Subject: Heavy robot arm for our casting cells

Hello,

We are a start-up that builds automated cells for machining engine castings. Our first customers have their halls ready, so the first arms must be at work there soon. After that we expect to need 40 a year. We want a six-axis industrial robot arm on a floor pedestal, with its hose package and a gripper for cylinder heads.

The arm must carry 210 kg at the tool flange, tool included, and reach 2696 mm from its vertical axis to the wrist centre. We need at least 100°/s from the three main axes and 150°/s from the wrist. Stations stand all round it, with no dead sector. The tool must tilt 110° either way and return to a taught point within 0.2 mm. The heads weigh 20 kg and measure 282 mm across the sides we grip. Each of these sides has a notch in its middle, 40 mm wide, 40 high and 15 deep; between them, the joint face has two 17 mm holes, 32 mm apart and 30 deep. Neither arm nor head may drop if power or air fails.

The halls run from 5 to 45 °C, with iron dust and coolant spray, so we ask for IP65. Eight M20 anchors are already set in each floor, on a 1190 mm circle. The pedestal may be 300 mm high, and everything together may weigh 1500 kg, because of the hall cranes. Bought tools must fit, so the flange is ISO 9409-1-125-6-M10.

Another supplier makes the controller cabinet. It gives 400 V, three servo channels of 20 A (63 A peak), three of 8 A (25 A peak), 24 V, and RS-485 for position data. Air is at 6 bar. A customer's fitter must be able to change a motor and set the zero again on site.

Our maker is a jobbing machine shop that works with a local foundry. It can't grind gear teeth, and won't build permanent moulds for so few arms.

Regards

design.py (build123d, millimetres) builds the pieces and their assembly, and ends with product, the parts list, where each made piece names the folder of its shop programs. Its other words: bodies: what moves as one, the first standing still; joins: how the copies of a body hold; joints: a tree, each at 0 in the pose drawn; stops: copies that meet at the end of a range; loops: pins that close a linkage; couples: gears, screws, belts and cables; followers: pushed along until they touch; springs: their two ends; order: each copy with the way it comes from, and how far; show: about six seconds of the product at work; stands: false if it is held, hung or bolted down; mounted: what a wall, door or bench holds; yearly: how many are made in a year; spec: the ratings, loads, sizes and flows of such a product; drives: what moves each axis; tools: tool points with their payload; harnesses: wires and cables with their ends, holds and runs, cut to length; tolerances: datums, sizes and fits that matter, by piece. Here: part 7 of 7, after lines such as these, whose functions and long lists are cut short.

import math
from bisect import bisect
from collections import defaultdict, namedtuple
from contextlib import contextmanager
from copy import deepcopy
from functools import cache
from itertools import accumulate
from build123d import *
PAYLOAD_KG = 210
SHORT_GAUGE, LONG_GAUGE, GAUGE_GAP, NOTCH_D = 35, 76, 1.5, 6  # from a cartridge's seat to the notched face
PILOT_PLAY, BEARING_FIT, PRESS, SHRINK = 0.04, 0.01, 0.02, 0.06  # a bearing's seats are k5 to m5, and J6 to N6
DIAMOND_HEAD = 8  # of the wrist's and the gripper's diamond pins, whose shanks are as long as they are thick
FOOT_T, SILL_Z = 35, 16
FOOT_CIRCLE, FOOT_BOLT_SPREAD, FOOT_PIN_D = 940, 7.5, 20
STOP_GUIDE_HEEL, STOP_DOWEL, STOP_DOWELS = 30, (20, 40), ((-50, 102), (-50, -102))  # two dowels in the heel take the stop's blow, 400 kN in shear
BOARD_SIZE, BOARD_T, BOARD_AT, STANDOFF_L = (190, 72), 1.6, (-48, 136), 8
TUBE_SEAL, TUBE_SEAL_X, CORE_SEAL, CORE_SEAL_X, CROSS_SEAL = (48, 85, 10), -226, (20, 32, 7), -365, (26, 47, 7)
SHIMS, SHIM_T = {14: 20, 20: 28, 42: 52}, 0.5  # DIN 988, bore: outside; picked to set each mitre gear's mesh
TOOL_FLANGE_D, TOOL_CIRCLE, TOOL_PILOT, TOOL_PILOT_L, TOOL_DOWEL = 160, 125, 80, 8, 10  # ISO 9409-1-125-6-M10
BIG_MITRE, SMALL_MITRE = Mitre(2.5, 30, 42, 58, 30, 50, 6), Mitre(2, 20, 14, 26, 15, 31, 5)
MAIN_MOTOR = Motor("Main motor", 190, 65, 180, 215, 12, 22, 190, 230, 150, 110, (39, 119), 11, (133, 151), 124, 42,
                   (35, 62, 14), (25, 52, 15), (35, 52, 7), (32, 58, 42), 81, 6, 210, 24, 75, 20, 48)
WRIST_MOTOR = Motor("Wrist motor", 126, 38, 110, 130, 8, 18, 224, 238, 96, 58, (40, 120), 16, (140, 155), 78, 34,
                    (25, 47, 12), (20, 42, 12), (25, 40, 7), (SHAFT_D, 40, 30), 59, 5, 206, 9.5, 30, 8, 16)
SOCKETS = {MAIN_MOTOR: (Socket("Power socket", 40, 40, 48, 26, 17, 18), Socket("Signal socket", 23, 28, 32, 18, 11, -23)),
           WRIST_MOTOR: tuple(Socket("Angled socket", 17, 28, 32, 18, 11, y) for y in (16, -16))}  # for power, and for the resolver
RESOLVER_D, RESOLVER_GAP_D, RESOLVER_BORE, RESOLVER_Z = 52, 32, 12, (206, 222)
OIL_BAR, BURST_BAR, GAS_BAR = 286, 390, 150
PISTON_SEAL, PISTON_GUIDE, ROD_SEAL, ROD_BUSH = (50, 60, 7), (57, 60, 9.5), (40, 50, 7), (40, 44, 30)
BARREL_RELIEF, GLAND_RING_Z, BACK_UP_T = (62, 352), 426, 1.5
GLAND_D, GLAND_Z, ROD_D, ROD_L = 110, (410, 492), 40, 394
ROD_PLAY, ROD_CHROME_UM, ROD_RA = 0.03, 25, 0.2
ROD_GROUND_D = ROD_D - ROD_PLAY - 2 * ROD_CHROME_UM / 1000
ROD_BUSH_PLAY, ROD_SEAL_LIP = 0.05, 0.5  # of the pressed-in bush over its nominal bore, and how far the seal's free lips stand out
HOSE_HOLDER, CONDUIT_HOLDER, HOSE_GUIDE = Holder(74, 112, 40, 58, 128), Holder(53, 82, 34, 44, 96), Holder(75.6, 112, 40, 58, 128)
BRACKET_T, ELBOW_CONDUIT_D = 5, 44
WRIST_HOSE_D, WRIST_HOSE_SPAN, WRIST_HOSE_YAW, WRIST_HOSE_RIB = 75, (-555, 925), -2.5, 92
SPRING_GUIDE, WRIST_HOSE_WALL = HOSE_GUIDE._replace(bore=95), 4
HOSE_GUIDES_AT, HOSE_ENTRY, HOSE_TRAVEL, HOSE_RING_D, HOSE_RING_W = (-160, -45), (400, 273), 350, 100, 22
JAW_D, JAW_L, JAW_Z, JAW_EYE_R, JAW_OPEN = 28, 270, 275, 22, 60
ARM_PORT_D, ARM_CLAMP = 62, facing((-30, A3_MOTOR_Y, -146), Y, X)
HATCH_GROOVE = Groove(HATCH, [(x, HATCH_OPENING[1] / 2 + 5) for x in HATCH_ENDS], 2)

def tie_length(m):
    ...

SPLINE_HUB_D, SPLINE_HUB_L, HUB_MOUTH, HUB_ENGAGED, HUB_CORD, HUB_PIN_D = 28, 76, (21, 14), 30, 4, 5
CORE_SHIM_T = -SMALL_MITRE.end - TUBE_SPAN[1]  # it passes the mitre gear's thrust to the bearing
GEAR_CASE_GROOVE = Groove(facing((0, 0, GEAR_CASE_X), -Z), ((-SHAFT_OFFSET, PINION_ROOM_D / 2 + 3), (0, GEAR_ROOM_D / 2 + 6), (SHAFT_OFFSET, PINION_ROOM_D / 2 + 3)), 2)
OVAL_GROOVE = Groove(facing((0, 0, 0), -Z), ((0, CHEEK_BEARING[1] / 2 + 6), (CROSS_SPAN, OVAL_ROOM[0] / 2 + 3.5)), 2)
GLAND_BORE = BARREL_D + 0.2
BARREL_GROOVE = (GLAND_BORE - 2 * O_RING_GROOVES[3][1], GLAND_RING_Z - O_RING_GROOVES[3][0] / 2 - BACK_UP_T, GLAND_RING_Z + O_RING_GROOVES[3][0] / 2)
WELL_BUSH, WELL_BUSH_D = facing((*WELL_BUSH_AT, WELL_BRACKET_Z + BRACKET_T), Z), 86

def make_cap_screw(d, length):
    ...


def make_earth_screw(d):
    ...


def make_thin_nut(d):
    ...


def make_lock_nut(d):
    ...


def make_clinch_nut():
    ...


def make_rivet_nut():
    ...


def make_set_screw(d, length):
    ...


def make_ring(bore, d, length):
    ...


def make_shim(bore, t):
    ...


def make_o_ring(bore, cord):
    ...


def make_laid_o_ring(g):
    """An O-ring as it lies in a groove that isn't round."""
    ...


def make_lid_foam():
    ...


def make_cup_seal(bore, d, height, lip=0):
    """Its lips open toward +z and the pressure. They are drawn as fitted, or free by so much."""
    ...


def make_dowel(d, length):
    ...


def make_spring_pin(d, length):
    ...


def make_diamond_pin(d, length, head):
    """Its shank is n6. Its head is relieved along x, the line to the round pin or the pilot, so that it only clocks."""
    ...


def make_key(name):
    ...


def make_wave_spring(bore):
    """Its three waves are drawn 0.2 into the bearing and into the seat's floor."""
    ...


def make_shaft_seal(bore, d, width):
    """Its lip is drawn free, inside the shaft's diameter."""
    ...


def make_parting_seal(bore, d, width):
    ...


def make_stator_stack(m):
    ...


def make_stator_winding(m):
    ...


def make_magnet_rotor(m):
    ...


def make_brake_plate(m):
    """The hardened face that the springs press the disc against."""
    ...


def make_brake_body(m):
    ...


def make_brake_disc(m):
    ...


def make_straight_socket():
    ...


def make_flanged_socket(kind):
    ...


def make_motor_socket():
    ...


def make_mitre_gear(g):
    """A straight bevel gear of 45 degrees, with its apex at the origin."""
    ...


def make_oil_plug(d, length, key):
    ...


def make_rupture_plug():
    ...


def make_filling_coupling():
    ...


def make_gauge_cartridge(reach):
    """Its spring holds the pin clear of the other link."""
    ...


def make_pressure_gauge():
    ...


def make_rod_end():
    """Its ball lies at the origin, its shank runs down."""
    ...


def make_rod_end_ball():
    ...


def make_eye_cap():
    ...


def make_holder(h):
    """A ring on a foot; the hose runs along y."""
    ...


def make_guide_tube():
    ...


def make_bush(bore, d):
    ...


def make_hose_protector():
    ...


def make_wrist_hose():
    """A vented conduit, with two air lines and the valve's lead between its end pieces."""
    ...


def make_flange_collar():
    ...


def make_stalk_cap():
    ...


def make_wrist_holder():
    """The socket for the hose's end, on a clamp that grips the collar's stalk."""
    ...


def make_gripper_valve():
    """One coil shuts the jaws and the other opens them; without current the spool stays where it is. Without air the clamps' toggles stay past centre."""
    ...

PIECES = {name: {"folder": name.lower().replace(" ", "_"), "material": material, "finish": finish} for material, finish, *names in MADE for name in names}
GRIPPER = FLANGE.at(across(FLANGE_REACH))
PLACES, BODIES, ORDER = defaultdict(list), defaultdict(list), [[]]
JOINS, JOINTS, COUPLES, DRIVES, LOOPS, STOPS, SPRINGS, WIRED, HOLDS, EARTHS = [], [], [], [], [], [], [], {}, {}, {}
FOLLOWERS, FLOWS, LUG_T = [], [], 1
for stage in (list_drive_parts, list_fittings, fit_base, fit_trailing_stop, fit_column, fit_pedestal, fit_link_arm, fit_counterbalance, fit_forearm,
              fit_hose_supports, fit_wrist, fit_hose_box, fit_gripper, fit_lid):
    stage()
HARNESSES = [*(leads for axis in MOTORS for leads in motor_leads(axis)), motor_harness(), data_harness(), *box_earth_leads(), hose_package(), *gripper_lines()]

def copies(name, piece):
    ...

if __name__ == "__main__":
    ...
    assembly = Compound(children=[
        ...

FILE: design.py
        *copies("Clinch nut", make_clinch_nut()),  # Clinch nut
        *copies("Conduit bush", make_bush(ELBOW_CONDUIT_D, ARM_PORT_D)),  # Conduit bush
        *copies("Conduit holder", make_holder(CONDUIT_HOLDER)),  # Conduit holder
        *copies("Diamond pin", make_diamond_pin(FOOT_PIN_D, 60, FOOT_T + 2)),  # Diamond pin
        *copies("Diamond pin 6x14", make_diamond_pin(6, 14, DIAMOND_HEAD)),  # Diamond pin 6x14
        *copies("Diamond pin 8x16", make_diamond_pin(8, 16, DIAMOND_HEAD)),  # Diamond pin 8x16
        *copies("Diamond pin 10x18", make_diamond_pin(10, 18, DIAMOND_HEAD)),  # Diamond pin 10x18
        *copies("Dowel 6x16", make_dowel(6, 16)),  # Dowel 6x16
        *copies("Dowel 6x20", make_dowel(6, 20)),  # Dowel 6x20
        *copies("Dowel 8x70", make_dowel(8, 70)),  # Dowel 8x70
        *copies("Dowel 12x28", make_dowel(12, 28)),  # Dowel 12x28
        *copies("Dowel 16x40", make_dowel(16, 40)),  # Dowel 16x40
        *copies("Dowel 20x60", make_dowel(20, 60)),  # Dowel 20x60
        *copies("Earth screw M6", make_earth_screw(6)),  # Earth screw M6
        *copies("Earth screw M8", make_earth_screw(8)),  # Earth screw M8
        *copies("Earth stud", make_ring(0, 6, 12)),  # Earth stud
        *copies("Eye cap", make_eye_cap()),  # Eye cap
        *copies("Filling coupling", make_filling_coupling()),  # Filling coupling
        *copies("Flange collar", make_flange_collar()),  # Flange collar
        *copies("Gauge cartridge", make_gauge_cartridge(LONG_GAUGE)),  # Gauge cartridge
        *copies("Gear case O-ring", make_laid_o_ring(GEAR_CASE_GROOVE)),  # Gear case O-ring
        *copies("Gland back-up ring", make_ring(BARREL_GROOVE[0], GLAND_BORE, BACK_UP_T)),  # Gland back-up ring
        *copies("Gripper valve", make_gripper_valve()),  # Gripper valve
        *copies("Guide tube", make_guide_tube()),  # Guide tube
        *copies("Hardened dowel 20x40", make_dowel(STOP_DOWEL[0] + PRESS, STOP_DOWEL[1])),  # Hardened dowel 20x40
        *copies("Hatch O-ring", make_laid_o_ring(HATCH_GROOVE)),  # Hatch O-ring
        *copies("Hose bush", make_bush(HOSE_HOLDER.bore, WELL_BUSH_D)),  # Hose bush
        *copies("Hose guide", make_holder(HOSE_GUIDE)),  # Hose guide
        *copies("Hose holder", make_holder(HOSE_HOLDER)),  # Hose holder
        *copies("Hose protector", make_hose_protector()),  # Hose protector
        *copies("Hose ring", make_ring(WRIST_HOSE_D, HOSE_RING_D, HOSE_RING_W)),  # Hose ring
        *copies("Key 5x5x12", make_key("5x5x12")),  # Key 5x5x12
        *copies("Key 6x6x14", make_key("6x6x14")),  # Key 6x6x14
        *copies("Key 10x8x32", make_key("10x8x32")),  # Key 10x8x32
        *copies("Large mitre gear", make_mitre_gear(BIG_MITRE)),  # Large mitre gear
        *copies("Lid foam", make_lid_foam()),  # Lid foam
        *copies("Lock nut M4", make_lock_nut(4)),  # Lock nut M4
        *copies("Lock nut M6", make_lock_nut(6)),  # Lock nut M6
        *copies("Main motor brake", make_brake_body(MAIN_MOTOR)),  # Main motor brake
        *copies("Main motor brake disc", make_brake_disc(MAIN_MOTOR)),  # Main motor brake disc
        *copies("Main motor brake plate", make_brake_plate(MAIN_MOTOR)),  # Main motor brake plate
        *copies("Main motor rotor", make_magnet_rotor(MAIN_MOTOR)),  # Main motor rotor
        *copies("Main motor stator", make_stator_stack(MAIN_MOTOR)),  # Main motor stator
        *copies("Main motor tie bolt", make_cap_screw(MAIN_MOTOR.tie, tie_length(MAIN_MOTOR))),  # Main motor tie bolt
        *copies("Main motor winding", make_stator_winding(MAIN_MOTOR)),  # Main motor winding
        *copies("Motor cable socket", make_motor_socket()),  # Motor cable socket
        *copies("O-ring 15x4", make_o_ring(15, 4)),  # O-ring 15x4
        *copies("O-ring 24x2", make_o_ring(24, 2)),  # O-ring 24x2
        *copies("O-ring 71x3", make_o_ring(71, 3)),  # O-ring 71x3
        *copies("O-ring 74x2", make_o_ring(74, 2)),  # O-ring 74x2
        *copies("O-ring 95x2.5", make_o_ring(95, 2.5)),  # O-ring 95x2.5
        *copies("O-ring 95x3", make_o_ring(95, 3)),  # O-ring 95x3
        *copies("O-ring 128x2", make_o_ring(128, 2)),  # O-ring 128x2
        *copies("O-ring 165x3", make_o_ring(165, 3)),  # O-ring 165x3
        *copies("Oil plug", make_oil_plug(18, 10, 8)),  # Oil plug
        *copies("Oval cover O-ring", make_laid_o_ring(OVAL_GROOVE)),  # Oval cover O-ring
        *copies("Parting seal 20x32x7", make_parting_seal(*CORE_SEAL)),  # Parting seal 20x32x7
        *copies("Parting seal 26x47x7", make_parting_seal(*CROSS_SEAL)),  # Parting seal 26x47x7
        *copies("Parting seal 48x85x10", make_parting_seal(*TUBE_SEAL)),  # Parting seal 48x85x10
        *copies("Piston guide", make_ring(PISTON_GUIDE[0], PISTON_GUIDE[1] - 0.1, PISTON_GUIDE[2])),  # Piston guide
        *copies("Piston seal", make_cup_seal(*PISTON_SEAL)),  # Piston seal
        *copies("Power socket", make_flanged_socket(SOCKETS[MAIN_MOTOR][0])),  # Power socket
        *copies("Pressure gauge", make_pressure_gauge()),  # Pressure gauge
        *copies("Resolver rotor", make_ring(RESOLVER_BORE, RESOLVER_GAP_D - 0.5, RESOLVER_Z[1] - RESOLVER_Z[0] - 1)),  # Resolver rotor
        *copies("Resolver stator", make_ring(RESOLVER_GAP_D + 0.5, RESOLVER_D, RESOLVER_Z[1] - RESOLVER_Z[0])),  # Resolver stator
        *copies("Rivet nut", make_rivet_nut()),  # Rivet nut
        *copies("Rod bush", make_ring(ROD_BUSH[0] + ROD_BUSH_PLAY, *ROD_BUSH[1:])),  # Rod bush
        *copies("Rod end", make_rod_end()),  # Rod end
        *copies("Rod end ball", make_rod_end_ball()),  # Rod end ball
        *copies("Rod seal", make_cup_seal(*ROD_SEAL, ROD_SEAL_LIP)),  # Rod seal
        *copies("Rod wiper", make_shaft_seal(*ROD_SEAL)),  # Rod wiper
        *copies("Rupture plug", make_rupture_plug()),  # Rupture plug
        *copies("Screw M3x6", make_cap_screw(3, 6)),  # Screw M3x6
        *copies("Screw M3x10", make_cap_screw(3, 10)),  # Screw M3x10
        *copies("Screw M4x12", make_cap_screw(4, 12)),  # Screw M4x12
        *copies("Screw M4x45", make_cap_screw(4, 45)),  # Screw M4x45
        *copies("Screw M5x16", make_cap_screw(5, 16)),  # Screw M5x16
        *copies("Screw M5x25", make_cap_screw(5, 25)),  # Screw M5x25
        *copies("Screw M5x40", make_cap_screw(5, 40)),  # Screw M5x40
        *copies("Screw M5x50", make_cap_screw(5, 50)),  # Screw M5x50
        *copies("Screw M5x55", make_cap_screw(5, 55)),  # Screw M5x55
        *copies("Screw M6x16", make_cap_screw(6, 16)),  # Screw M6x16
        *copies("Screw M6x20", make_cap_screw(6, 20)),  # Screw M6x20
        *copies("Screw M6x25", make_cap_screw(6, 25)),  # Screw M6x25
        *copies("Screw M6x35", make_cap_screw(6, 35)),  # Screw M6x35
        *copies("Screw M6x40", make_cap_screw(6, 40)),  # Screw M6x40
        *copies("Screw M6x55", make_cap_screw(6, 55)),  # Screw M6x55
        *copies("Screw M6x85", make_cap_screw(6, 85)),  # Screw M6x85
        *copies("Screw M8x16", make_cap_screw(8, 16)),  # Screw M8x16
        *copies("Screw M8x20", make_cap_screw(8, 20)),  # Screw M8x20
        *copies("Screw M8x30", make_cap_screw(8, 30)),  # Screw M8x30
        *copies("Screw M8x35", make_cap_screw(8, 35)),  # Screw M8x35
        *copies("Screw M8x40", make_cap_screw(8, 40)),  # Screw M8x40
        *copies("Screw M8x80", make_cap_screw(8, 80)),  # Screw M8x80
        *copies("Screw M8x100", make_cap_screw(8, 100)),  # Screw M8x100
        *copies("Screw M10x30", make_cap_screw(10, 30)),  # Screw M10x30
        *copies("Screw M10x45", make_cap_screw(10, 45)),  # Screw M10x45
        *copies("Screw M10x85", make_cap_screw(10, 85)),  # Screw M10x85
        *copies("Screw M10x180", make_cap_screw(10, 180)),  # Screw M10x180
        *copies("Screw M12x35", make_cap_screw(12, 35)),  # Screw M12x35
        *copies("Screw M12x40", make_cap_screw(12, 40)),  # Screw M12x40
        *copies("Screw M12x45", make_cap_screw(12, 45)),  # Screw M12x45
        *copies("Screw M12x50", make_cap_screw(12, 50)),  # Screw M12x50
        *copies("Screw M12x60", make_cap_screw(12, 60)),  # Screw M12x60
        *copies("Screw M12x80", make_cap_screw(12, 80)),  # Screw M12x80
        *copies("Screw M16x30", make_cap_screw(16, 30)),  # Screw M16x30
        *copies("Screw M16x45", make_cap_screw(16, 45)),  # Screw M16x45
        *copies("Screw M16x55", make_cap_screw(16, 55)),  # Screw M16x55
        *copies("Screw M16x60", make_cap_screw(16, 60)),  # Screw M16x60
        *copies("Set screw", make_set_screw(8, 8)),  # Set screw
        *copies("Shaft seal 20x35x7", make_shaft_seal(20, 35, 7)),  # Shaft seal 20x35x7
        *copies("Shaft seal 25x40x7", make_shaft_seal(25, 40, 7)),  # Shaft seal 25x40x7
        *copies("Shaft seal 35x52x7", make_shaft_seal(35, 52, 7)),  # Shaft seal 35x52x7
        *copies("Shaft seal 50x72x8", make_shaft_seal(50, 72, 8)),  # Shaft seal 50x72x8
        *copies("Shaft seal 80x100x10", make_shaft_seal(80, 100, 10)),  # Shaft seal 80x100x10
        *copies("Shaft seal 120x150x12", make_shaft_seal(120, 150, 12)),  # Shaft seal 120x150x12
        *copies("Shim 14", make_shim(14, SHIM_T)),  # Shim 14
        *copies("Shim 20", make_shim(20, CORE_SHIM_T)),  # Shim 20
        *copies("Shim 42", make_shim(42, SHIM_T)),  # Shim 42
        *copies("Short gauge cartridge", make_gauge_cartridge(SHORT_GAUGE)),  # Short gauge cartridge
        *copies("Signal socket", make_flanged_socket(SOCKETS[MAIN_MOTOR][1])),  # Signal socket
        *copies("Small mitre gear", make_mitre_gear(SMALL_MITRE)),  # Small mitre gear
        *copies("Small oil plug", make_oil_plug(10, 8, 5)),  # Small oil plug
        *copies("Spring guide", make_holder(SPRING_GUIDE)),  # Spring guide
        *copies("Spring pin", make_spring_pin(HUB_PIN_D, SPLINE_HUB_D)),  # Spring pin
        *copies("Stalk cap", make_stalk_cap()),  # Stalk cap
        *copies("Standoff", make_ring(3, 4.2, STANDOFF_L)),  # Standoff
        *copies("Straight socket", make_straight_socket()),  # Straight socket
        *copies("Thin nut M16", make_thin_nut(16)),  # Thin nut M16
        *copies("Thin nut M20", make_thin_nut(20)),  # Thin nut M20
        *copies("Washer M24", make_ring(25, 44, 4)),  # Washer M24
        *copies("Wave spring 42", make_wave_spring(42)),  # Wave spring 42
        *copies("Wave spring 52", make_wave_spring(52)),  # Wave spring 52
        *copies("Wrist holder", make_wrist_holder()),  # Wrist holder
        *copies("Wrist hose", make_wrist_hose()),  # Wrist hose
        *copies("Wrist motor brake", make_brake_body(WRIST_MOTOR)),  # Wrist motor brake
        *copies("Wrist motor brake disc", make_brake_disc(WRIST_MOTOR)),  # Wrist motor brake disc
        *copies("Wrist motor brake plate", make_brake_plate(WRIST_MOTOR)),  # Wrist motor brake plate
        *copies("Wrist motor rotor", make_magnet_rotor(WRIST_MOTOR)),  # Wrist motor rotor
        *copies("Wrist motor stator", make_stator_stack(WRIST_MOTOR)),  # Wrist motor stator
        *copies("Wrist motor tie bolt", make_cap_screw(WRIST_MOTOR.tie, tie_length(WRIST_MOTOR))),  # Wrist motor tie bolt
        *copies("Wrist motor winding", make_stator_winding(WRIST_MOTOR)),  # Wrist motor winding
    ])

product = {
    "name": "Six-axis industrial robot, 210 kg, on a pedestal",
    "yearly": 40,
    "pieces": {name: entry for name, entry in PIECES.items() if name in PLACES},
    "bodies": dict(BODIES),
    "joins": JOINS,
    "joints": JOINTS,
    "stops": STOPS,
    "loops": LOOPS,
    "couples": COUPLES,
    "followers": FOLLOWERS,
    "springs": SPRINGS,
    "drives": sorted(DRIVES, key=lambda drive: drive["joint"]),
    "tools": [{"on": "Tool flange-1", "at": GRIPPER.point(), "payload_kg": PAYLOAD_KG}],
    "harnesses": HARNESSES,
    "order": ORDER[0],
    "tolerances": {"Piston rod": {"features": [{"at": [ROD_GROUND_D / 2, 0, ROD_L / 2], "size": "h6", "ra": ROD_RA}]}, "together": [["Base frame", "Stop guide"]]},
    "show": [{"move": {"A2": 16, "A3": -4, "A4": -80, "A5": 69, "A6": 19, "upper jaw": JAW_OPEN, "lower jaw": JAW_OPEN}, "seconds": 1.3},
             {"move": {"upper jaw": 0, "lower jaw": 0}, "seconds": 0.6},
             {"move": {"A1": -50, "A2": -47, "A3": 12, "A4": -80, "A5": 30, "A6": 110}, "seconds": 1.3},
             {"move": {"A1": -130, "A2": 6, "A3": -30, "A4": 10, "A5": -55, "A6": 200}, "seconds": 1.4},
             {"move": {"upper jaw": JAW_OPEN, "lower jaw": JAW_OPEN}, "seconds": 0.6},
             {"move": {"A1": 0, "A2": 0, "A3": 0, "A4": 0, "A5": 0, "A6": 0, "upper jaw": 0, "lower jaw": 0}, "seconds": 1.8}],
    "stands": False,
    "mounted": ["Floor flange-1"],
    "spec": {"grams": 1308000, "mates": [["Tool flange-1", f"PCD {TOOL_CIRCLE}"]], "volts": 400, "flows": FLOWS,
             "loads": [{"on": "Tool flange-1", "newtons": round(9.81 * PAYLOAD_KG), "way": [0, 0, -1], "at": GRIPPER.point()}, {"in": "Cylinder barrel-1", "bar": OIL_BAR}]},
}
